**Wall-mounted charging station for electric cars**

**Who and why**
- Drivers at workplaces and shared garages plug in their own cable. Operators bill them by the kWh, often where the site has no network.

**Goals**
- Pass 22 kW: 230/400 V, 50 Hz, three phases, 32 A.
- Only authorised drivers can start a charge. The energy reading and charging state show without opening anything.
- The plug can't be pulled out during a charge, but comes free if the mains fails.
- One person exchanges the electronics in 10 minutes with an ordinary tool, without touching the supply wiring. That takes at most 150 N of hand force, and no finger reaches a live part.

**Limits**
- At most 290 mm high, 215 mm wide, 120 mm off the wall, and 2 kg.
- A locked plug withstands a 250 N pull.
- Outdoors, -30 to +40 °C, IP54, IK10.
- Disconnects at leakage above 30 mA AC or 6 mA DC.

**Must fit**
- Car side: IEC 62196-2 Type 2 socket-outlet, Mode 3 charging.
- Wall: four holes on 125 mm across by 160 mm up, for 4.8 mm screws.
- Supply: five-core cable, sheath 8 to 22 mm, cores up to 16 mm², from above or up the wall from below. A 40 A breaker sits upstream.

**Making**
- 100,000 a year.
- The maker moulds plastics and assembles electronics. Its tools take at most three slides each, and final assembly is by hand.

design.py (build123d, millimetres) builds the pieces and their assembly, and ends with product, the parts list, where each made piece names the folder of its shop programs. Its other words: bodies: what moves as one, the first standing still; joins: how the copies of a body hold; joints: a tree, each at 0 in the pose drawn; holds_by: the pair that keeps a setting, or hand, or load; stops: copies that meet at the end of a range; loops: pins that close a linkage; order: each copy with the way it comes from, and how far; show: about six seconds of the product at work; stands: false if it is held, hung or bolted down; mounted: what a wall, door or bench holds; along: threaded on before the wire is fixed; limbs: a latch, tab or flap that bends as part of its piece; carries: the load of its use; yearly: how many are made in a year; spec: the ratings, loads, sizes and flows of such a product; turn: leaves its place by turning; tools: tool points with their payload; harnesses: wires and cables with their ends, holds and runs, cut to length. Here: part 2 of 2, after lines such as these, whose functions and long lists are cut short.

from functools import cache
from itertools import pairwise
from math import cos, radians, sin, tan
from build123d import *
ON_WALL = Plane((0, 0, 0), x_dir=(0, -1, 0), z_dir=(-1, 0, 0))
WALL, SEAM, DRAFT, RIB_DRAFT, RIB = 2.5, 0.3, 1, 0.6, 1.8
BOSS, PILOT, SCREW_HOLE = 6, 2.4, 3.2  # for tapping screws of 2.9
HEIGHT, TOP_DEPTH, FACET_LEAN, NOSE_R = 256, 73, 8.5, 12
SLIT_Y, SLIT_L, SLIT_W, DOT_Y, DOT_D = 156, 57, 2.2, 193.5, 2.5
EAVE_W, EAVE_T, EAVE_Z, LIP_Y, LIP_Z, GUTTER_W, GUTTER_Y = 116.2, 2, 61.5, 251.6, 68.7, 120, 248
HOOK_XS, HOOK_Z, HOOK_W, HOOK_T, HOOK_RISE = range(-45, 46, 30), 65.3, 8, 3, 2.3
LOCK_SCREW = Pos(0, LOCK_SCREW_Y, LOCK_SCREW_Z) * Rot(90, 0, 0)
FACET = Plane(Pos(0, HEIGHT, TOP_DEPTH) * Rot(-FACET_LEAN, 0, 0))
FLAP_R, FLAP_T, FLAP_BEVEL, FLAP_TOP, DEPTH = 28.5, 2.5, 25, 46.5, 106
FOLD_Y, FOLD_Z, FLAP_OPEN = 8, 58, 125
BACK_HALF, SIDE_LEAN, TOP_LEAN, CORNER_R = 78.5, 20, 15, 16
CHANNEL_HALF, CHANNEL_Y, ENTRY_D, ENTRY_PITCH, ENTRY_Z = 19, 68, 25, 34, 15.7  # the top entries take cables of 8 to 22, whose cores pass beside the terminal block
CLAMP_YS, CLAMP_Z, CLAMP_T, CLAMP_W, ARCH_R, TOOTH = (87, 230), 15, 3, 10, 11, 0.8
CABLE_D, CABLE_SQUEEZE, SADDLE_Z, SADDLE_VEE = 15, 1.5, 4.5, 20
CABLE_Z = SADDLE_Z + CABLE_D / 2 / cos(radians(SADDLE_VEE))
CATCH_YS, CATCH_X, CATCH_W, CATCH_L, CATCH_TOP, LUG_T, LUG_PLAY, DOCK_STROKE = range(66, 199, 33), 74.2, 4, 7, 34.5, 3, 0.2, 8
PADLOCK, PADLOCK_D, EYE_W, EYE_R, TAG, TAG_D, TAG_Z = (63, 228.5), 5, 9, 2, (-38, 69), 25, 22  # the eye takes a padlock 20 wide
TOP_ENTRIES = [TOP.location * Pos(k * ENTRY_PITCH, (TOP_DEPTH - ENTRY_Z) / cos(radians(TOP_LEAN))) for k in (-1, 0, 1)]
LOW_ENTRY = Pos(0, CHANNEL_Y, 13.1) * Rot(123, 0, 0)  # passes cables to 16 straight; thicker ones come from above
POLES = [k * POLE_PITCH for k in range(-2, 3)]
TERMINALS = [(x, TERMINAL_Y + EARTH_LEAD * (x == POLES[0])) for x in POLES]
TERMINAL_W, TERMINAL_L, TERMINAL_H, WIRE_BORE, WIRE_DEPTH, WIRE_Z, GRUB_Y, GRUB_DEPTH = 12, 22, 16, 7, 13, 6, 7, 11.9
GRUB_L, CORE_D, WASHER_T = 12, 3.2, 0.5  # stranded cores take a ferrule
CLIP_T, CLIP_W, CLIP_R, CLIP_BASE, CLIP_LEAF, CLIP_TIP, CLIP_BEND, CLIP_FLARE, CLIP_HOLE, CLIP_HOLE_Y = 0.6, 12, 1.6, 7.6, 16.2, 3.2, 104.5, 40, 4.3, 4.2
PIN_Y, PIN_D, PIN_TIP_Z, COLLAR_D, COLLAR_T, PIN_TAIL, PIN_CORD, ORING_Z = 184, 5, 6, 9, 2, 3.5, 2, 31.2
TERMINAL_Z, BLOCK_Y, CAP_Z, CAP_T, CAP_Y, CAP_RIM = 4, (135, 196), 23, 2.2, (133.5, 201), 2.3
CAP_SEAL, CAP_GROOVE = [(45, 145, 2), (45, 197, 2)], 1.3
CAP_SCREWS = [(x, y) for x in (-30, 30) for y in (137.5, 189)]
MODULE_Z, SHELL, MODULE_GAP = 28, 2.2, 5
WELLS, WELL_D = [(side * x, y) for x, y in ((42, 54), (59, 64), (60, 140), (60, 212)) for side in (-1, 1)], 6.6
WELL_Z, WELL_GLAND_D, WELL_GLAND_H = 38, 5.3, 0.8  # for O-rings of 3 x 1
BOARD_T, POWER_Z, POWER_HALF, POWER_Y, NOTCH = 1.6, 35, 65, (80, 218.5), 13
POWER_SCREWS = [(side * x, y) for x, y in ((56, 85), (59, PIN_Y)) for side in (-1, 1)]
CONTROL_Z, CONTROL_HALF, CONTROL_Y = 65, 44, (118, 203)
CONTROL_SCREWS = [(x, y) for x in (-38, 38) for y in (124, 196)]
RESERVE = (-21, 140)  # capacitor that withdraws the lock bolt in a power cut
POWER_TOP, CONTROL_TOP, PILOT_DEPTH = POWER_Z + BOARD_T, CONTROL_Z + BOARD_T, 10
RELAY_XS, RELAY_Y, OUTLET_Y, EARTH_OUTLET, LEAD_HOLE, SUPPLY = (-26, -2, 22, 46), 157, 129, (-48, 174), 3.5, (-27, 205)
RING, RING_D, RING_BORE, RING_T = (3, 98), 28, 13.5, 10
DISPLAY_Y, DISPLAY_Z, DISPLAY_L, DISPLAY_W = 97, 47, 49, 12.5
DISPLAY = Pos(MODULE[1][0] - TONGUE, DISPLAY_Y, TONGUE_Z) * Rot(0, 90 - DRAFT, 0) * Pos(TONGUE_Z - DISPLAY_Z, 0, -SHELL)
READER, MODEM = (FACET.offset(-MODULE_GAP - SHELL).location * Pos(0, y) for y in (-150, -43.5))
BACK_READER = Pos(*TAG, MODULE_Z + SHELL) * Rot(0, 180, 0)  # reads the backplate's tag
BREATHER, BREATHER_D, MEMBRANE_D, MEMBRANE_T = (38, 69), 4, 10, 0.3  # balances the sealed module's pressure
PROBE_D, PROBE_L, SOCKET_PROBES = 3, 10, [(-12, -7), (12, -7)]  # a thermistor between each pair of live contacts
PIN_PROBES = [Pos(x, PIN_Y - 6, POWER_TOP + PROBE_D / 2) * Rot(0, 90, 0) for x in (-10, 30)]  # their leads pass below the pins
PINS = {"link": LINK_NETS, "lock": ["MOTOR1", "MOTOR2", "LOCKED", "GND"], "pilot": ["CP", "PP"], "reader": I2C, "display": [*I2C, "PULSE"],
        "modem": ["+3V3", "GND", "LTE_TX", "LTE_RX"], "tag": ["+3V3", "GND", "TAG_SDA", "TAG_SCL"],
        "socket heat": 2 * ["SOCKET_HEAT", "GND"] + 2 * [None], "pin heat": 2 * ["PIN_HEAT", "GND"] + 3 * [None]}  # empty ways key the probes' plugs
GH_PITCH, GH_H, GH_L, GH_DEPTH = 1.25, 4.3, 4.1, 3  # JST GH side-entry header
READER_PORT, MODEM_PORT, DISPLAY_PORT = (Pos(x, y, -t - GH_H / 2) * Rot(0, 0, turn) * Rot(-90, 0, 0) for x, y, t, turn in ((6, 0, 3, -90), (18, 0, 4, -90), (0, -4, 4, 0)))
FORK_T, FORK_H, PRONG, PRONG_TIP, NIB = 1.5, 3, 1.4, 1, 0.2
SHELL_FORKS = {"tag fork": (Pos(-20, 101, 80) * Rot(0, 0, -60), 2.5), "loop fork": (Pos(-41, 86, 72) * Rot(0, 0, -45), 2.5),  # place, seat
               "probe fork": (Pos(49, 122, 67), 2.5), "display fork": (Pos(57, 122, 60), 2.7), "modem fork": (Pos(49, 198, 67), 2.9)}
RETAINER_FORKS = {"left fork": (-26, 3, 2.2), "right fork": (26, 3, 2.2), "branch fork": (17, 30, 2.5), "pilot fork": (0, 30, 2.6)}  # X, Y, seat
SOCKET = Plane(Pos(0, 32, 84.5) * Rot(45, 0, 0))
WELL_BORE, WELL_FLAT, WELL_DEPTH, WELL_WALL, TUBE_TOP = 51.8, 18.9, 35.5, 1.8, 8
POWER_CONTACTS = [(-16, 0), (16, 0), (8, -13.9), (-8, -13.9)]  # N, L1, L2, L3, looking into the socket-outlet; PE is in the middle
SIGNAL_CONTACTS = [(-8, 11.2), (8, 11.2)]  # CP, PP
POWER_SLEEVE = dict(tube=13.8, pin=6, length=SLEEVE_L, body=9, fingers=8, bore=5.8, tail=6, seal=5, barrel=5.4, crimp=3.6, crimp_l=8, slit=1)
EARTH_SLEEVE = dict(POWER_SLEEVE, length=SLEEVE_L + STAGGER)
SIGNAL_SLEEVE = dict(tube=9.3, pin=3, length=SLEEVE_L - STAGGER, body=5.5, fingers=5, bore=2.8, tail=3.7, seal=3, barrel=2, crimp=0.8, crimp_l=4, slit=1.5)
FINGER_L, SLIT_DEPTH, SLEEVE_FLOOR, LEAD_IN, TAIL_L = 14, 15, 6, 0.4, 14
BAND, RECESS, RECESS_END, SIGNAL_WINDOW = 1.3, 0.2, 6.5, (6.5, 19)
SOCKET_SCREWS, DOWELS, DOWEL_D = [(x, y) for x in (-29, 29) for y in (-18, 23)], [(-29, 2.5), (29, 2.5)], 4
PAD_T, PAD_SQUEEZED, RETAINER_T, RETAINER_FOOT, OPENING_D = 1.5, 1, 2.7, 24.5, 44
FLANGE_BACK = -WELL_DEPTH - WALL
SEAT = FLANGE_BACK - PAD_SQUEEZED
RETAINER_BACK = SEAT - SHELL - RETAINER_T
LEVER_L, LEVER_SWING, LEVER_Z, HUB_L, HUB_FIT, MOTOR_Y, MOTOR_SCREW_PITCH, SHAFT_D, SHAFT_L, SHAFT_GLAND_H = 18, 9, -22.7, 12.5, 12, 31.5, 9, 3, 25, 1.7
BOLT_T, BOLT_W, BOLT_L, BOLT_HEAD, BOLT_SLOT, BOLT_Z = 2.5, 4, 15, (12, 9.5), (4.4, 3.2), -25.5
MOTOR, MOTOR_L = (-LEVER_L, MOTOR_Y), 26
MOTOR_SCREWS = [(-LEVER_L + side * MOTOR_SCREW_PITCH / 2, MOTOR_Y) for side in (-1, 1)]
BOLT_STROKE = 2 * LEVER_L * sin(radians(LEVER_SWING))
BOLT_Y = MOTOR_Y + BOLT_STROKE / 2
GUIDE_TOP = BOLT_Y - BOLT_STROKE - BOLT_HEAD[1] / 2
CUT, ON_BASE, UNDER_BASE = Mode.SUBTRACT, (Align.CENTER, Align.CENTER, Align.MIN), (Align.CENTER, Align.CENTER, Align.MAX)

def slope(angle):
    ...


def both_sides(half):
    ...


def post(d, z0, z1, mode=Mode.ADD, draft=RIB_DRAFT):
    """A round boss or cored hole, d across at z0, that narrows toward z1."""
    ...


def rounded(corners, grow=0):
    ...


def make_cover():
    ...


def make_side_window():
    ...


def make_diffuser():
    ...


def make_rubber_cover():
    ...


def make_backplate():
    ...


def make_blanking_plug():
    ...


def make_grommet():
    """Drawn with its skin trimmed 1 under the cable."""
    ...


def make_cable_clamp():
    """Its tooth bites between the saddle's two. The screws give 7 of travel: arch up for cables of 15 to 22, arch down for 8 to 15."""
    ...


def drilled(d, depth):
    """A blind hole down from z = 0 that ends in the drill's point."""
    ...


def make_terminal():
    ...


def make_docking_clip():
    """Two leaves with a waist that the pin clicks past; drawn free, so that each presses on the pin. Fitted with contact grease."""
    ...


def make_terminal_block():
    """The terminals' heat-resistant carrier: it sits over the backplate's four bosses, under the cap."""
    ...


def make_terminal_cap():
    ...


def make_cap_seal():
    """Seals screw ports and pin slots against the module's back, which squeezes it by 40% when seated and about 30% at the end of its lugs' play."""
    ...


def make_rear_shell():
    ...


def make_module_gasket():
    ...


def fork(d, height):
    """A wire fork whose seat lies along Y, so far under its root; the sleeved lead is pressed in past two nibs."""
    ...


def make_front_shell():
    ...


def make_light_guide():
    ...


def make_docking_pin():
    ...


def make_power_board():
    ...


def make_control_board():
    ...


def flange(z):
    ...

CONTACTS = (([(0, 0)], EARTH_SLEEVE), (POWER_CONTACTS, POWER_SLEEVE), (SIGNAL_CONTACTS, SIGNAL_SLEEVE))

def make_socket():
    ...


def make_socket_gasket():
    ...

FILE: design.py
def make_retainer():
    with BuildPart() as retainer:
        extrude(flange(0), amount=RETAINER_T)
        split(bisect_by=Plane.XZ.offset(RETAINER_FOOT), keep=Keep.BOTTOM)
        for places, sleeve in CONTACTS:
            with Locations(*places):
                post(sleeve["tail"] + 3.2, RETAINER_T, RETAINER_T + SHELL)
                Hole(sleeve["tail"] / 2 + 0.15)
        for places, d in ((SOCKET_SCREWS, SCREW_HOLE), (MOTOR_SCREWS, 1.8), ([MOTOR], 4.2), (SOCKET_PROBES, PROBE_D + 0.1)):
            with Locations(*places):
                Hole(d / 2)
        add([Pos(x, y, -FORK_H) * fork(d, FORK_H) for x, y, d in RETAINER_FORKS.values()])
    return retainer.part


def sleeve(length, body, fingers, bore, tail, barrel, crimp, crimp_l, **_):
    """A contact sleeve as turned, with its crimp barrel; the bore is 0.2 under the pin."""
    with BuildPart() as contact:
        Cylinder(fingers / 2, length, align=ON_BASE)
        Cylinder(body / 2, length - FINGER_L, align=ON_BASE)
        Cylinder(tail / 2, TAIL_L - crimp_l - 1, align=UNDER_BASE)
        Cylinder(barrel / 2, TAIL_L, align=UNDER_BASE)
        with Locations((0, 0, length)):
            drilled(bore, length - SLEEVE_FLOOR)
            post(bore + 2 * LEAD_IN, 0, -0.5, CUT, draft=45)
        with Locations(Pos(0, 0, -TAIL_L) * Rot(180, 0, 0)):
            drilled(crimp, crimp_l)
    return contact.part


def slit_sleeve(size):
    """Four fingers, recessed behind the band at their tips."""
    with BuildPart() as contact:
        add(sleeve(**size))
        with Locations((0, 0, RECESS_END)):
            Cylinder(size["bore"] / 2 + RECESS, size["length"] - BAND - RECESS_END, align=ON_BASE, mode=CUT)
        with Locations((0, 0, size["length"])), PolarLocations(0, 2, angular_range=180):
            Box(size["slit"], size["body"] + 1, SLIT_DEPTH, align=UNDER_BASE, mode=CUT)
    return contact.part


def make_earth_sleeve():
    return slit_sleeve(EARTH_SLEEVE)


def make_power_sleeve():
    return slit_sleeve(POWER_SLEEVE)


def make_signal_sleeve():
    """Two fingers, freed by a window that is milled across behind the band."""
    length, body, bore, slit_w = (SIGNAL_SLEEVE[key] for key in ("length", "body", "bore", "slit"))
    low, high = SIGNAL_WINDOW
    with BuildPart() as contact:
        add(sleeve(**SIGNAL_SLEEVE))
        with BuildSketch(Plane.YZ):
            with Locations((0, (low + high) / 2)):
                SlotCenterToCenter(high - low, bore + 2 * RECESS, rotation=90)
            with Locations((0, length)):
                Rectangle(slit_w, 2 * (length - high))
        extrude(amount=body, both=True, mode=CUT)
    return contact.part


def d_shaft(d):
    with BuildSketch() as section:
        Circle(d / 2)
        split(bisect_by=Plane.XZ.offset(0.5 - d / 2))
    return section.sketch


def make_lock_lever():
    with BuildPart() as lever:
        with BuildSketch():
            with Locations((LEVER_L / 2, 0)):
                SlotCenterToCenter(LEVER_L, 5)
            Circle(3.5)
        extrude(amount=WALL)
        post(6.6, 0, -HUB_L)
        with Locations((LEVER_L, 0)):
            Cylinder(1.5, BOLT_T + 0.6, align=UNDER_BASE)
        bore = Pos(0, 0, (WALL - HUB_L) / 2) * d_shaft(SHAFT_D - 0.03)
        extrude(bore, amount=HUB_FIT / 2, both=True, mode=CUT)
        for side in (-1, 1):
            extrude(Pos(0, 0, side * HUB_FIT / 2) * bore, amount=side * HUB_L, taper=-RIB_DRAFT, mode=CUT)
    return lever.part


def bolt_outline():
    w, h = BOLT_HEAD[0] / 2, BOLT_HEAD[1] / 2
    return both_sides([(BOLT_W / 2, -BOLT_L, 1.2), (BOLT_W / 2, -h, 0.2), (w, -h, 1.2), (w, h, 1.2)])


def make_lock_bolt():
    with BuildPart() as bolt:
        with BuildSketch():
            add(rounded(bolt_outline()))
            SlotOverall(*BOLT_SLOT, mode=CUT)
        extrude(amount=BOLT_T)
    return bolt.part


def make_screw(d, length, head_d, head_h, point=0):
    with BuildPart() as screw:
        Cylinder(d / 2, length - point, align=UNDER_BASE)
        if point:
            post(d, point - length, -length, draft=26)
        if head_h:
            Cylinder(head_d / 2, head_h, align=ON_BASE)
            fillet(screw.edges().sort_by(Axis.Z)[-1], head_h / 3)
        with BuildSketch(Plane.XY.offset(head_h)):
            RegularPolygon(0.29 * d, 6)
        extrude(amount=-d / 2, mode=CUT)
    return screw.part


def make_washer(bore, outside, t):
    with BuildPart() as washer:
        Cylinder(outside / 2, t, align=ON_BASE)
        Hole(bore / 2)
    return washer.part


def make_block(w, h, t, align=ON_BASE):
    with BuildPart() as block:
        Box(w, h, t, align=align)
        fillet(block.edges().filter_by(Axis.Z), 1)
    return block.part


def make_unit(w, h, t, port, ways):
    """A module with a side-entry JST GH header on its back."""
    with BuildPart() as unit:
        add(make_block(w, h, t, UNDER_BASE))
        with Locations(port):
            Box((ways + 1) * GH_PITCH + 2, GH_H, GH_L, align=UNDER_BASE)
            Box((ways + 1) * GH_PITCH, GH_H - 1, GH_DEPTH, align=UNDER_BASE, mode=CUT)
    return unit.part


def make_lock_motor():
    with BuildPart() as motor:
        add(make_block(12, 10, MOTOR_L, UNDER_BASE))
        Hole(SHAFT_D / 2 + 0.03, 6)
        with GridLocations(MOTOR_SCREW_PITCH, 0, 2, 1):
            Hole(1.6 / 2, 3)
    return motor.part


def make_lock_shaft():
    with BuildPart() as shaft:
        with Locations((0, 0, -5.9)):
            Cylinder(SHAFT_D / 2, SHAFT_L + 5.9, align=ON_BASE)
        with Locations((0, SHAFT_D / 2, LEVER_Z - HUB_L - RETAINER_BACK)):
            Box(SHAFT_D, 1, 20, align=ON_BASE, mode=CUT)
    return shaft.part


def make_display():
    with BuildPart() as display:
        add(make_unit(DISPLAY_W + 4, DISPLAY_L + 5, 4, DISPLAY_PORT, 5))
        with BuildSketch():
            RectangleRounded(DISPLAY_W, DISPLAY_L, 1.4)
        extrude(amount=SHELL)
    return display.part


def make_touch_electrode():
    """Brings the board's touch pad up to the shell behind the dot; drawn squeezed by 30%."""
    with BuildPart() as electrode:
        with Locations((0, DOT_Y, CONTROL_TOP)):
            add(make_block(10, 10, 12))
        split(bisect_by=FACET.offset(-MODULE_GAP - SHELL), keep=Keep.BOTTOM)
    return electrode.part


def make_current_transformer():
    with BuildPart() as transformer:
        with Locations((0, -5)):
            add(make_block(15, 25, 9))
        Hole(3)
    return transformer.part


def make_leakage_sensor():
    with BuildPart() as sensor:
        Box(RING_D - 4, RING_T, RING_D / 2, align=ON_BASE)
        with Locations(Pos(0, 0, RING_D / 2 + 0.5) * Rot(90, 0, 0)):
            Cylinder(RING_D / 2, RING_T)
            Hole(RING_BORE / 2)
    return sensor.part


if __name__ == "__main__":
    wall = ON_WALL.location
    mouth_at = wall * SOCKET.location
    on_power = wall * Pos(0, 0, POWER_TOP)
    clip_places = [wall * Pos(x, y + TERMINAL_L, TERMINAL_Z + WIRE_Z) * Rot(-90, 0, 0) for x, y in TERMINALS]
    screw, long_screw, clamp_screw = (make_screw(2.9, length, 5.5, 2.4, 2.3) for length in (9.5, 13, 16))
    grub, clip_screw, motor_screw = make_screw(6, GRUB_L, 0, 0), make_screw(4, 6, 7.6, 2.2), make_screw(1.6, 5, 3.2, 1.3)
    plug, clamp, terminal, clip, pin = make_blanking_plug(), make_cable_clamp(), make_terminal(), make_docking_clip(), make_docking_pin()
    power_sleeve, signal_sleeve, reader, probe = make_power_sleeve(), make_signal_sleeve(), make_unit(30, 18, 3, READER_PORT, 4), Cylinder(PROBE_D / 2, PROBE_L)
    oring, small_oring, relay, transformer = Torus((PIN_D + PIN_CORD) / 2, PIN_CORD / 2), Torus((3 + 1) / 2, 1 / 2), make_block(16, 30.4, 25.2), make_current_transformer()
    assembly = Compound(children=[
        wall * make_backplate(),  # Backplate-1
        wall * make_cover(),  # Cover-1
        wall * make_side_window(),  # Side window-1
        wall * make_diffuser(),  # Diffuser-1
        wall * make_rubber_cover(),  # Rubber cover-1
        wall * LOCK_SCREW * screw,  # Cover screw-1
        *[wall * place * plug for place in TOP_ENTRIES],  # Blanking plug
        wall * LOW_ENTRY * make_grommet(),  # Grommet-1
        *[wall * Pos(0, y, CLAMP_Z) * clamp for y in CLAMP_YS],  # Cable clamp
        *[wall * Pos(side * ENTRY_PITCH / 2, y, CLAMP_Z + CLAMP_T) * clamp_screw for y in CLAMP_YS for side in (-1, 1)],  # Clamp screw
        wall * Pos(*TAG, TAG_Z) * Cylinder(TAG_D / 2, 0.8, align=ON_BASE),  # Tag-1
        wall * make_terminal_block(),  # Terminal block-1
        *[wall * Pos(x, y, TERMINAL_Z) * terminal for x, y in TERMINALS],  # Terminal
        *[wall * Pos(x, y + GRUB_Y, TERMINAL_Z + WIRE_Z - WIRE_BORE / 2 + CORE_D + GRUB_L) * grub for x, y in TERMINALS],  # Terminal screw
        *[place * clip for place in clip_places],  # Docking clip
        *[place * Pos(0, 0, CLIP_T) * make_washer(4.3, 7, WASHER_T) for place in clip_places],  # Clip washer
        *[place * Pos(0, 0, CLIP_T + WASHER_T) * clip_screw for place in clip_places],  # Clip screw
        wall * Pos(0, 0, CAP_Z) * make_terminal_cap(),  # Terminal cap-1
        *[wall * Pos(x, y, CAP_Z + CAP_T) * screw for x, y in CAP_SCREWS],  # Cap screw
        wall * Pos(0, 0, CAP_Z + CAP_T + CAP_RIM - CAP_GROOVE) * make_cap_seal(),  # Cap seal-1
        wall * make_rear_shell(),  # Rear shell-1
        wall * Pos(*BREATHER, MODULE_Z + SHELL) * Cylinder(MEMBRANE_D / 2, MEMBRANE_T, align=UNDER_BASE),  # Vent membrane-1
        wall * Pos(0, 0, MODULE_Z + SHELL) * make_module_gasket(),  # Module gasket-1
        *[wall * Pos(x, PIN_Y, ORING_Z) * oring for x in POLES],  # Pin seal
        *[wall * Pos(x, PIN_Y, POWER_Z) * pin for x in POLES],  # Docking pin
        wall * Pos(0, 0, POWER_Z) * make_power_board(),  # Power board-1
        *[on_power * Pos(x - 6.3, RELAY_Y) * relay for x in RELAY_XS],  # Relay
        *[on_power * Pos(x, OUTLET_Y) * transformer for x in RELAY_XS[1:]],  # Current sensor
        on_power * Pos(*RING) * make_leakage_sensor(),  # Leakage sensor-1
        on_power * Pos(*SUPPLY) * make_block(45.7, 25.4, 21.5),  # Power supply-1
        *[wall * place * probe for place in PIN_PROBES],  # Pin thermistor
        *[wall * Pos(x, y, POWER_Z) * Rot(180, 0, 0) * screw for x, y in POWER_SCREWS],  # Power board screw
        *[wall * Pos(x, y, WELL_Z - WELL_GLAND_H / 2) * small_oring for x, y in WELLS],  # Screw seal
        wall * make_front_shell(),  # Front shell-1
        *[wall * Pos(x, y, WELL_Z + SHELL) * screw for x, y in WELLS],  # Shell screw
        wall * make_light_guide(),  # Light guide-1
        wall * DISPLAY * make_display(),  # Display-1
        *[wall * place * reader for place in (READER, BACK_READER)],  # Tag reader
        wall * MODEM * make_unit(40, 12, 4, MODEM_PORT, 4),  # Modem-1
        wall * Pos(0, 0, CONTROL_Z) * make_control_board(),  # Control board-1
        wall * make_touch_electrode(),  # Touch electrode-1
        wall * Pos(*RESERVE, CONTROL_TOP) * make_block(26, 18, 13),  # Lock capacitor-1
        *[wall * Pos(x, y, CONTROL_Z) * Rot(180, 0, 0) * screw for x, y in CONTROL_SCREWS],  # Control board screw
        mouth_at * make_socket(),  # Socket-1
        mouth_at * Pos(0, 0, FLANGE_BACK) * make_earth_sleeve(),  # Earth contact-1
        *[mouth_at * Pos(x, y, FLANGE_BACK) * power_sleeve for x, y in POWER_CONTACTS],  # Power contact
        *[mouth_at * Pos(x, y, FLANGE_BACK) * signal_sleeve for x, y in SIGNAL_CONTACTS],  # Signal contact
        mouth_at * Pos(*MOTOR, FLANGE_BACK + SHAFT_GLAND_H - 1 / 2) * small_oring,  # Shaft seal-1
        mouth_at * Pos(0, 0, SEAT) * make_socket_gasket(),  # Socket gasket-1
        mouth_at * Pos(0, 0, RETAINER_BACK) * make_retainer(),  # Retainer-1
        *[mouth_at * Pos(x, y, SEAT - PROBE_L / 2) * probe for x, y in SOCKET_PROBES],  # Socket thermistor
        *[mouth_at * Pos(x, y, RETAINER_BACK) * Rot(180, 0, 0) * long_screw for x, y in SOCKET_SCREWS],  # Socket screw
        mouth_at * Pos(*MOTOR, RETAINER_BACK) * make_lock_motor(),  # Lock motor-1
        mouth_at * Pos(*MOTOR, RETAINER_BACK) * Rot(0, 0, LEVER_SWING) * make_lock_shaft(),  # Lock motor shaft-1
        *[mouth_at * Pos(x, y, SEAT - SHELL) * motor_screw for x, y in MOTOR_SCREWS],  # Motor screw
        mouth_at * Pos(*MOTOR, LEVER_Z) * Rot(0, 0, LEVER_SWING) * make_lock_lever(),  # Lock lever-1
        mouth_at * Pos(*MOTOR, LEVER_Z + WALL) * make_washer(SHAFT_D - 0.08, 8, 0.3),  # Lever ring-1
        mouth_at * Pos(0, BOLT_Y, BOLT_Z) * make_lock_bolt(),  # Lock bolt-1
    ])


def at(x, y, z, frame=Location()):
    return [round(v, 2) for v in (ON_WALL.location * frame * Pos(x, y, z)).position]


def copies(name, count):
    return [f"{name}-{k + 1}" for k in range(count)]


def made(folder, material, finish, **more):
    return {"folder": folder, "material": material, "finish": finish, **more}


def put(names, way, travel=60):
    return {"put": [names] if isinstance(names, str) else names, "from": way, "travel": travel}


def way(x, y, z, frame):
    return at(x, y, z, Rot(*frame.orientation))


def end(on, by, place, **more):
    """A plug, terminal or lead, whose wires leave along the place's Z."""
    return {"on": on, "by": by, "at": at(0, 0, 0, place), "out": way(0, 0, 1, place), "row": way(1, 0, 0, place), **more}


def crimp(contact, place):
    return end("Socket-1", "crimp contact", MOUTH * Pos(*place, TAIL_END) * Rot(180, 0, 0), drawn=contact)


def header(name, **more):
    return {"board": "Control board-1", "ref": f"J{list(PINS).index(name) + 1}", **more}


def held(by, place):
    return {"by": by, "at": at(0, 0, 0, place), "along": way(0, 1, 0, place)}


def forks(*names):
    return {name: FORKS[name] for name in names if name in FORKS}


def staked(on, point, along):
    """A bead of neutral-cure silicone."""
    return {"by": "glue", "on": on, "at": at(*point), "along": along}


def run(*via, frame=Location(), **more):
    return {"via": [at(*item, frame) if isinstance(item, tuple) else item for item in via], **more}


def unit_lead(name, unit, amps, *via, size="AWG28"):
    """A sleeved lead, pin to like pin, from a header of the control board to a unit; its first two wires carry the load."""
    return {"name": f"{name.capitalize()} lead", "after": BOARD_IN, "ends": {"header": header(name), "unit": unit},
            "holds": forks(*via), "runs": [run("header", *via, "unit", cover="sleeve")],
            "wires": [[CROSSED.get(net, net), f"header.{k}", f"unit.{k}", f"{size} {colour}", amps if k <= 2 else SIGNAL_AMPS] for k, (net, colour) in enumerate(zip(PINS[name], COLOURS), 1)]}


def probe_wires(name):
    return [[net, f"header.{k + 1}", f"{('left', 'right')[k // 2]}.{k % 2 + 1}", f"AWG28 PTFE {('white', 'black')[k % 2]}", 0.001] for k, net in enumerate(PINS[name]) if net]


FRONT, BACK, UP, DOWN, RIGHT, LEFT = at(0, 0, 1), at(0, 0, -1), at(0, 1, 0), at(0, -1, 0), at(1, 0, 0), at(-1, 0, 0)
OUT, IN, LIFT, MOUTH = at(0, -1, 1), at(0, 1, -1), at(0, 1, 1), SOCKET.location
GEAR_MOTOR = "gear motor 12 V 1 W, 298:1, 12 x 10, long D shaft 3 x 25, with position switch"  # its gears' drag holds the bolt; the switch is drawn as part of it
AMPS, SIGNAL_AMPS, SHEATH_OVER = 32, 0.01, 12
GRIP = Pos(0, CLAMP_YS[0] + CLAMP_W / 4, CABLE_Z - (CABLE_SQUEEZE - TOOTH) / 2)  # between the clamp's arch and the saddle's upper tooth
TAIL_END, CORE_Z = FLANGE_BACK - TAIL_L, TERMINAL_Z + WIRE_Z - (WIRE_BORE - CORE_D) / 2
CORES = {"PE": ("green-yellow", 0), "N": ("blue", AMPS), "L1": ("brown", AMPS), "L2": ("black", AMPS), "L3": ("grey", AMPS)}
SOCKET_IN, BOARD_IN, CROSSED = "Socket screw-1", "Control board screw-1", {"LTE_TX": "LTE_TX>RXD", "LTE_RX": "LTE_RX>TXD"}
COLOURS = ["red", "black", *3 * ["white", "yellow", "orange", "violet"]]
FORKS = {name: held("Front shell-1", place) for name, (place, _) in SHELL_FORKS.items()}
FORKS |= {name: held("Retainer-1", MOUTH * Pos(x, y, RETAINER_BACK - FORK_H)) for name, (x, y, _) in RETAINER_FORKS.items()}

# The installer's supply with solid cores, up the channel and through grommet and clamp; earth has the most slack, so that it lets go last
harnesses = [{
    "name": "Supply", "after": "Grommet-1",
    "ends": {"sheath": {"by": "strip", "at": at(0, SHEATH_OVER, 0, GRIP), "along": UP}, "grid": {"by": "open", "at": at(0, 3, CABLE_D / 2), "out": UP},
             **{net: end(name, "screw", Pos(*place, CORE_Z) * Rot(90, 0, 0)) for net, name, place in zip(CORES, copies("Terminal", 5), TERMINALS)}},
    "holds": {"clamp": held("Cable clamp-1", GRIP) | {"after": "Clamp screw-1"}},
    "runs": [run("grid", 86.7, "clamp", SHEATH_OVER, "sheath"),
             *[run("sheath", length, (x / 2, y, CABLE_Z), net) for net, x, length, y in zip(CORES, POLES, (70, 48, 42, 48, 64), (117, 123, 123, 123, 118))]],
    "cables": [{"kind": "5x6 XLPE cable", "d": CABLE_D, "from": "grid", "to": "sheath", "amps": AMPS}],
    "wires": [[net, f"sheath.{k}", f"{net}.1", f"6 mm2 XLPE {colour}", amps] for k, (net, (colour, amps)) in enumerate(CORES.items(), 1)]}]

# Socket leads: each phase through its current sensor, all four through the leakage sensor, and earth past it
LEAD_WAYS = {
    "PE": (37, (-47.5, 172, 46), (-46, 165, 51), (-44, 156, 52), "bead", 105, (-41, 120, 48), (-37, 97, 43.5), (-30, 84, 42), (-20, 78.5, 39.5), (-10, 77.5, 38.5), (-3.5, 75, 41)),
    "N": (86, (-23, 127.5, 46), (-15.5, 123, 50.5), (-5, 113, 51.5), (-1, 103, 51.5), (-1, 93, 49.5), (-6.5, 84.5, 44.5), (-13, 77.5, 42.5)),
    "L1": (85, (-2, 129, 47), (-2, 125.5, 55.5), (-1.5, 117, 59), (2.5, 103, 55.5), (6.5, 93, 53.5), (12, 86, 45.5), (15, 78, 43)),
    "L2": (97, (22, 129, 47.5), (18.5, 124.5, 56), (12.5, 116, 58), (7, 103, 53), (6.5, 93, 48), (6, 83, 43.5), (7, 76, 37.5), (7.5, 69, 34)),
    "L3": (117, (45.5, 129, 48), (42.5, 127.5, 54.5), (34, 123.5, 58.5), (20, 116, 55.5), (5, 103, 47.5), (2, 93, 46.5), (1, 83, 43), (-3, 74, 35.5), (-7, 66, 34)),
}
for k, (pole, contact, place) in enumerate(zip(CORES, ["Earth contact-1", *copies("Power contact", 4)], [(0, 0), *POWER_CONTACTS]), 6):
    colour, amps = CORES[pole]
    harnesses.append({
        "name": f"{pole} lead", "after": SOCKET_IN, "ends": {"pad": {"board": "Power board-1", "ref": f"J{k}"}, "contact": crimp(contact, place)},
        "holds": {"bead": staked("Relay-1", (RELAY_XS[0] - 16.3, RELAY_Y - 11, POWER_TOP + 15), DOWN)} if pole == "PE" else {},
        "runs": [run("pad", *LEAD_WAYS[pole], "contact", dressed=True)],
        "wires": [["GND>PE" if pole == "PE" else f"{pole}_OUT", "pad.1", "contact.1", f"6 mm2 PTFE flex {colour}", amps]]})

# Low-voltage leads: sleeved, and held off the mains by forks. Those to the power board and the rear shell have a loop to be plugged before these are shut
harnesses += [
    unit_lead("link", {"board": "Power board-1", "ref": "J11"}, 0.6, 84, (-23, 102, 71), (-30, 90, 67), (-42, 86, 58), (-52, 93, 57), (-58, 104, 56), size="AWG26"),
    unit_lead("lock", end("Lock motor-1", "lead", MOUTH * Pos(*MOTOR, RETAINER_BACK - MOTOR_L) * Rot(180, 0, 0), pitch=1), 0.3, 40, (-2, 109, 68), (-12, 112, 61), size="AWG30"),
    unit_lead("reader", end("Tag reader-1", "JST GH 4", READER * READER_PORT), 0.06, 35),
    unit_lead("display", end("Display-1", "JST GH 5", DISPLAY * DISPLAY_PORT), 0.03, 33, (52, 138, 63), "display fork", 32),
    unit_lead("modem", end("Modem-1", "JST GH 4", MODEM * MODEM_PORT), 0.15, 20, "modem fork", 38, size="AWG26"),
    unit_lead("tag", end("Tag reader-2", "JST GH 4", BACK_READER * READER_PORT), 0.06, 28, "tag fork", 28, "loop fork", 95, (-51, 74, 61), (-43, 63, 51), (-35, 70, 46), (-44, 78, 43), (-54, 75, 38)),
    {"name": "Pilot lead", "after": SOCKET_IN,
     "ends": {"header": header("pilot", after=BOARD_IN, fitted_in_place=True), **{net: crimp(name, place) for net, name, place in zip(PINS["pilot"], copies("Signal contact", 2), SIGNAL_CONTACTS)}},
     "holds": forks("pilot fork"),
     "runs": [run("header", 38, "pilot fork", cover="sleeve"), *[run("pilot fork", 26, net) for net in PINS["pilot"]]],
     "wires": [["CP", "header.1", "CP.1", "0.22 mm2 PTFE white", 0.012], ["PP", "header.2", "PP.1", "0.22 mm2 PTFE violet", 0.003]]},
    {"name": "Socket probe leads", "after": SOCKET_IN,
     "ends": {"header": header("socket heat", after=BOARD_IN), **{side: end(name, "lead", MOUTH * Pos(*place, SEAT - PROBE_L) * Rot(180, 0, 0), pitch=1)
                                                  for side, name, place in zip(("left", "right"), copies("Socket thermistor", 2), SOCKET_PROBES)}},
     "holds": forks("probe fork", "branch fork", "left fork", "right fork"),
     "runs": [run("header", 17, "probe fork", 55, "branch fork", cover="sleeve"), run("branch fork", 58, (0, 19, RETAINER_BACK - 2), "left fork", 25, "left", frame=MOUTH, cover="sleeve"),
              run("branch fork", 30, "right fork", 25, "right", cover="sleeve")],
     "wires": probe_wires("socket heat")},
    {"name": "Pin probe leads", "after": "Pin thermistor-1",
     "ends": {"header": header("pin heat"), **{side: end(name, "lead", place * Pos(0, 0, PROBE_L / 2), pitch=1) for side, name, place in zip(("left", "right"), copies("Pin thermistor", 2), PIN_PROBES)}},
     "holds": {"bead": staked("Relay-3", (RELAY_XS[2] - 6, RELAY_Y + 16.6, POWER_TOP + 20), RIGHT), "branch": staked("Relay-4", (RELAY_XS[3], RELAY_Y + 16.8, POWER_TOP + 20), RIGHT)},
     "runs": [run("left", 32, "bead", 31, "branch", 68, (62, 169, 53), (61, 154, 54), (53, 154, 63), "header", cover="sleeve"), run("right", 27, "branch", cover="sleeve")],
     "wires": probe_wires("pin heat")},
]

product = {
    "name": "Wall-mounted 22 kW vehicle charger with meter",
    "yearly": 100000,
    "pieces": {
        "Backplate": made("backplate", "PC-ABS V0", "#2e2e2c plastic"),  # a UV-stabilised grade, like the cover's
        "Cover": made("cover", "PC-ABS V0", "#2b2b2c plastic"),
        "Side window": made("side_window", "PC", "#0a0a0a smoked clear"),
        "Diffuser": made("diffuser", "PC", "white translucent plastic"),  # an opal grade
        "Rubber cover": made("rubber_cover", "rubber EPDM", "black rubber"),
        "Blanking plug": made("blanking_plug", "rubber EPDM", "black rubber"),
        "Grommet": made("grommet", "rubber EPDM", "black rubber"),
        "Cable clamp": made("cable_clamp", "PA6-GF30 V0", "black plastic"),
        "Terminal block": made("terminal_block", "PA6-GF30 V0", "black plastic"),
        "Terminal": made("terminal", "brass C360", "tin"),
        "Docking clip": made("docking_clip", "phosphor bronze", "silver", flexible=True),
        "Terminal cap": made("terminal_cap", "PC V0", "black plastic"),
        "Rear shell": made("rear_shell", "PC V0", "black plastic"),
        "Front shell": made("front_shell", "PC V0", "black plastic"),
        "Docking pin": made("docking_pin", "copper ETP", "silver"),
        "Power board": made("power_board", "FR4", "green"),
        "Control board": made("control_board", "FR4", "green"),
        "Light guide": made("light_guide", "PC", "clear"),
        "Socket": made("socket", "PA6-GF30 V0", "black plastic"),
        "Socket gasket": made("socket_gasket", "foam", "black rubber"),  # closed-cell silicone foam
        "Retainer": made("retainer", "PA6-GF30 V0", "black plastic"),
        "Earth contact": made("earth_sleeve", "phosphor bronze", "silver"),
        "Power contact": made("power_sleeve", "phosphor bronze", "silver"),
        "Signal contact": made("signal_sleeve", "phosphor bronze", "silver"),
        "Lock lever": made("lock_lever", "PA6-GF30 V0", "black plastic"),
        "Lock bolt": made("lock_bolt", "stainless steel 304", "stainless steel"),
        **{f"{place} screw": {"bought": "TAPPING 2.9x9.5", "finish": "stainless steel"} for place in ("Cover", "Cap", "Shell", "Power board", "Control board")},
        "Clamp screw": {"bought": "TAPPING 2.9x16", "finish": "stainless steel"},
        "Socket screw": {"bought": "TAPPING 2.9x13", "finish": "stainless steel"},
        "Terminal screw": {"bought": "ISO4026 M6x12", "finish": "zinc steel"},
        "Clip screw": {"bought": "ISO7380 M4x6", "finish": "zinc steel"},
        "Clip washer": {"bought": "serrated conical lock washer M4, 4.3 x 7 x 0.5", "finish": "zinc steel", "grams": 0.1},
        "Motor screw": {"bought": "ISO7045 M1.6x5"},  # with a locking patch
        "Module gasket": {"bought": "closed-cell silicone foam cord 2.5 x 3, bonded into a ring", "material": "foam", "finish": "red foam", "grams": 2},
        "Cap seal": {"bought": "soft closed-cell silicone foam cord 2.5 x 3 with a slip coat, bonded into a ring", "material": "foam", "finish": "red foam", "grams": 1},
        "Vent membrane": {"bought": "self-adhesive pressure vent membrane, 10 across, IP67, 500 ml/min at 70 mbar", "finish": "white plastic", "grams": 0.1},
        "Pin seal": {"bought": "ORING 5x2"},
        "Screw seal": {"bought": "ORING 3x1"},
        "Shaft seal": {"bought": "ORING 3x1"},
        "Lever ring": {"bought": "push-on retaining ring for a shaft of 3, 8 across", "finish": "stainless steel", "grams": 0.1},
        "Tag": {"bought": "passive NFC disc tag, self-adhesive, 25 across", "finish": "white plastic", "grams": 0.5},
        "Relay": {"bought": "power relay 1 form A, 35 A 277 V, coil 12 V", "finish": "black plastic", "grams": 27},
        "Current sensor": {"bought": "current transformer 40 A 2000:1, class 0.1, board mount", "finish": "black plastic", "grams": 9},
        "Leakage sensor": {"bought": "residual current sensor 30 mA AC, 6 mA DC, 5 V, board mount", "finish": "black plastic", "grams": 25},
        "Power supply": {"bought": "isolated power supply module, 230 V to 12 V 0.85 A, board mount", "finish": "black plastic", "grams": 40},
        "Display": {"bought": "backlit segment LCD display, 8 digits, with test pulse LED, sealed lens, I2C, 3.3 V 0.1 W", "finish": "#dfe3ff plastic", "grams": 9},
        **{f"{place} thermistor": {"bought": "NTC thermistor probe 10k, 3 x 10, body and leads insulated for 4 kV", "finish": "black plastic", "grams": 0.3} for place in ("Pin", "Socket")},
        "Touch electrode": {"bought": "conductive foam block 10 x 10 x 12 with conductive adhesive", "material": "foam", "finish": "grey rubber", "grams": 0.2},
        "Tag reader": {"bought": "ISO 14443 reader module with antenna, I2C, 3.3 V 0.2 W", "finish": "green plastic", "grams": 3},
        "Lock capacitor": {"bought": "supercapacitor pack 0.17 F, six cells of 1 F 2.7 V in series with balancing, for 12 V at -40 to +85 C, board mount", "finish": "black plastic", "grams": 7},
        "Modem": {"bought": "LTE Cat M1 modem module with SIM and antenna, 3.3 V 0.5 W", "finish": "green plastic", "grams": 5},
        "Lock motor": {"bought": GEAR_MOTOR, "finish": "steel", "grams": 11,
                       "threads": [{"male": False, "d": 1.6, "pitch": 0.35, "from": [x - MOTOR[0], 0, 0], "to": [x - MOTOR[0], 0, -3]} for x, y in MOTOR_SCREWS]},
        "Lock motor shaft": {"bought": GEAR_MOTOR, "finish": "steel", "grams": 1},
    },
    "bodies": {"frame": ["Backplate-1"], "lever": ["Lock lever-1", "Lock motor shaft-1", "Lever ring-1"], "bolt": ["Lock bolt-1"]},
    "joins": [
        ["Side window-1", "Cover-1", "glue"], ["Diffuser-1", "Cover-1", "glue"], ["Rubber cover-1", "Cover-1", "snap"], ["Cover-1", "Backplate-1", "snap"],
        ["Tag-1", "Backplate-1", "glue"], ["Touch electrode-1", "Control board-1", "glue"], ["Lock capacitor-1", "Control board-1", "solder"], ["Tag reader-2", "Rear shell-1", "glue"], ["Vent membrane-1", "Rear shell-1", "glue"],
        *[[name, "Power board-1", "glue"] for name in copies("Pin thermistor", 2)], *[[name, "Retainer-1", "glue"] for name in copies("Socket thermistor", 2)],
        *[[name, "Lock motor shaft-1", "press"] for name in ("Lock lever-1", "Lever ring-1")],  # pushed on: the flat turns the lever, the ring's teeth keep it on
        *[[name, "Backplate-1", "snap"] for name in ("Grommet-1", *copies("Blanking plug", 3))],
        *[[name, "Front shell-1", "glue"] for name in ("Light guide-1", "Display-1", "Tag reader-1", "Modem-1")],
        *[[name, "Power board-1", "solder"] for name in (*copies("Docking pin", 5), *copies("Relay", 4), *copies("Current sensor", 3), "Leakage sensor-1", "Power supply-1")],
        *[[clip, pin, "clamp"] for clip, pin in zip(copies("Docking clip", 5), copies("Docking pin", 5))],  # sprung contacts that part when the module slides up
    ],
    "joints": [
        {"name": "lock", "type": "hinge", "on": "frame", "moves": "lever", "at": at(*MOTOR, RETAINER_BACK, MOUTH), "axis": IN, "range": [0, 2 * LEVER_SWING], "holds_by": ["Lock motor-1", "Lock motor shaft-1"]},
        {"name": "bolt", "type": "slide", "on": "frame", "moves": "bolt", "at": at(0, GUIDE_TOP - 2, BOLT_Z + BOLT_T / 2, MOUTH), "axis": LIFT, "range": [-round(BOLT_STROKE, 2), 0]},
    ],
    "loops": [{"between": ["bolt", "lever"], "type": "slot", "along": RIGHT, "axis": OUT, "at": at(LEVER_L * (cos(radians(LEVER_SWING)) - 1), BOLT_Y, BOLT_Z + BOLT_T / 2, MOUTH)}],
    "stops": [{"joint": "lock", "at": 0, "between": ["Lock lever-1", "Socket-1"]}, {"joint": "lock", "at": 2 * LEVER_SWING, "between": ["Lock bolt-1", "Socket-1"]}],
    "limbs": [{"name": "flap", "of": "Rubber cover-1", "box": [[-35, 0, FOLD_Z], [35, 55, 110]], "at": at(0, FOLD_Y, FOLD_Z), "axis": RIGHT, "range": [0, FLAP_OPEN]}],
    "harnesses": harnesses,
    "order": [
        {"put": ["Backplate-1"]},
        {"group": "poles", "steps": [
            {"put": copies("Terminal", 5)}, put(copies("Docking clip", 5), UP), put(copies("Clip washer", 5), FRONT),
            {"put": copies("Clip screw", 5), "path": [at(0, 6.2, 0), at(0, 0, 30)]},  # in from the clip's open side; only the key passes its waist
            put(copies("Terminal screw", 5), FRONT)]},
        put("Terminal block-1", FRONT), put("@poles", FRONT), put("Terminal cap-1", FRONT), put(copies("Cap screw", len(CAP_SCREWS)), FRONT), put(["Cap seal-1", "Tag-1"], FRONT),
        put(copies("Blanking plug", 3), at(0, 1, -slope(TOP_LEAN)), 20), put("Grommet-1", at(0, 0, 1, Rot(*LOW_ENTRY.orientation)), 50),
        put(copies("Cable clamp", 2), FRONT), put(copies("Clamp screw", 4), FRONT),
        {"group": "socket", "steps": [{"put": ["Socket-1"]}, put(["Earth contact-1", *copies("Power contact", 4), *copies("Signal contact", 2)], IN), put("Shaft seal-1", IN), put("Socket gasket-1", IN), put("Lock bolt-1", LIFT, 20)]},
        {"group": "lock drive", "steps": [{"put": ["Retainer-1"]}, put(["Lock motor-1", "Lock motor shaft-1"], IN), put(copies("Motor screw", 2), OUT), put(copies("Socket thermistor", 2), IN)]},
        {"group": "control", "steps": [{"put": ["Control board-1"]}, put(["Lock capacitor-1", "Touch electrode-1"], FRONT)]},
        {"group": "power", "steps": [
            {"put": ["Power board-1"]}, put([*copies("Relay", 4), *copies("Current sensor", 3), "Leakage sensor-1", "Power supply-1"], FRONT), put(copies("Docking pin", 5), BACK), put(copies("Pin thermistor", 2), FRONT)]},
        {"group": "front", "steps": [
            {"put": ["Front shell-1"]}, put("Light guide-1", FRONT), {"put": ["Display-1"], "path": [at(-3, 0, 0), at(0, 0, -40)]}, put(["Tag reader-1", "Modem-1"], BACK, 70),
            put("@socket", OUT), put("@lock drive", IN, 110), put(copies("Socket screw", 4), IN, 90), put("Lock lever-1", OUT, 40), put("Lever ring-1", OUT, 40),
            put("@control", BACK), put(copies("Control board screw", 4), BACK),
            {"put": ["@power"], "turn": {"at": at(0, POWER_Y[0], POWER_TOP), "axis": LEFT, "angle": 45}, "path": [at(0, 0, -60)]},  # wired while it stands open like a lid, then swung shut
            put(copies("Power board screw", 4), BACK)]},
        {"group": "module", "steps": [
            {"put": ["Rear shell-1"]}, put(["Module gasket-1", "Vent membrane-1", "Tag reader-2", *copies("Pin seal", 5), *copies("Screw seal", len(WELLS))], FRONT),
            put("@front", FRONT), put(copies("Shell screw", len(WELLS)), FRONT)]},
        {"put": ["@module"], "path": [at(0, DOCK_STROKE, 0), at(0, 0, 80)]},
        {"group": "cover", "steps": [{"put": ["Cover-1"]}, put("Side window-1", FRONT), put("Diffuser-1", BACK)]},
        {"put": ["@cover"], "turn": {"at": at(0, LIP_Y + 0.7, LIP_Z), "axis": LEFT, "angle": 6}, "path": [at(0, HOOK_RISE + 0.9, 0), at(0, 0, 110)]},
        put("Cover screw-1", DOWN, 20), put("Rubber cover-1", at(0, -1, 0.4), 30),  # the rubber comes fitted, and its tail is folded down for the screw
    ],
    "show": [{"move": {"flap": FLAP_OPEN}, "seconds": 1.5}, {"move": {"lock": 2 * LEVER_SWING}, "seconds": 0.7}, {"light": True, "seconds": 2},
             {"move": {"lock": 0}, "seconds": 0.7}, {"move": {"flap": 0}, "seconds": 1.2}],
    "carries": [{"on": ["Socket-1"], "newtons": 100, "way": IN}],
    "stands": False,
    "mounted": ["Backplate-1"],  # the installer's four wall screws are left out
    "spec": {  # watts_lost holds with the relay coils at full power; once pulled in they are held at a quarter of it, which leaves 10
        "size": [DEPTH, 193, HEIGHT], "volts": 400, "amps": AMPS, "hz": 50, "ka": 10, "bil_kv": 4, "watts_lost": 15, "cooling": "AN", "ip": 54, "grams": 1600,
        "mates": [["Socket-1", "type 2 female", at(0, 0, -TUBE_TOP, MOUTH), OUT]],
        "swap": {"pull": UP, "grip": "Socket-1", "release": "cover screw", "live": True, "tools": True},
        "loads": [{"on": "Socket-1", "newtons": 300, "way": OUT, "at": at(0, WELL_FLAT, BOLT_Z + BOLT_T, MOUTH)}],  # a hand pulls at the locked plug
        "work": [{"drive": "lock", "by": "motor", "out": "bolt", "travel": 5.5, "newtons": 5, "rated": 200}],
    },
}
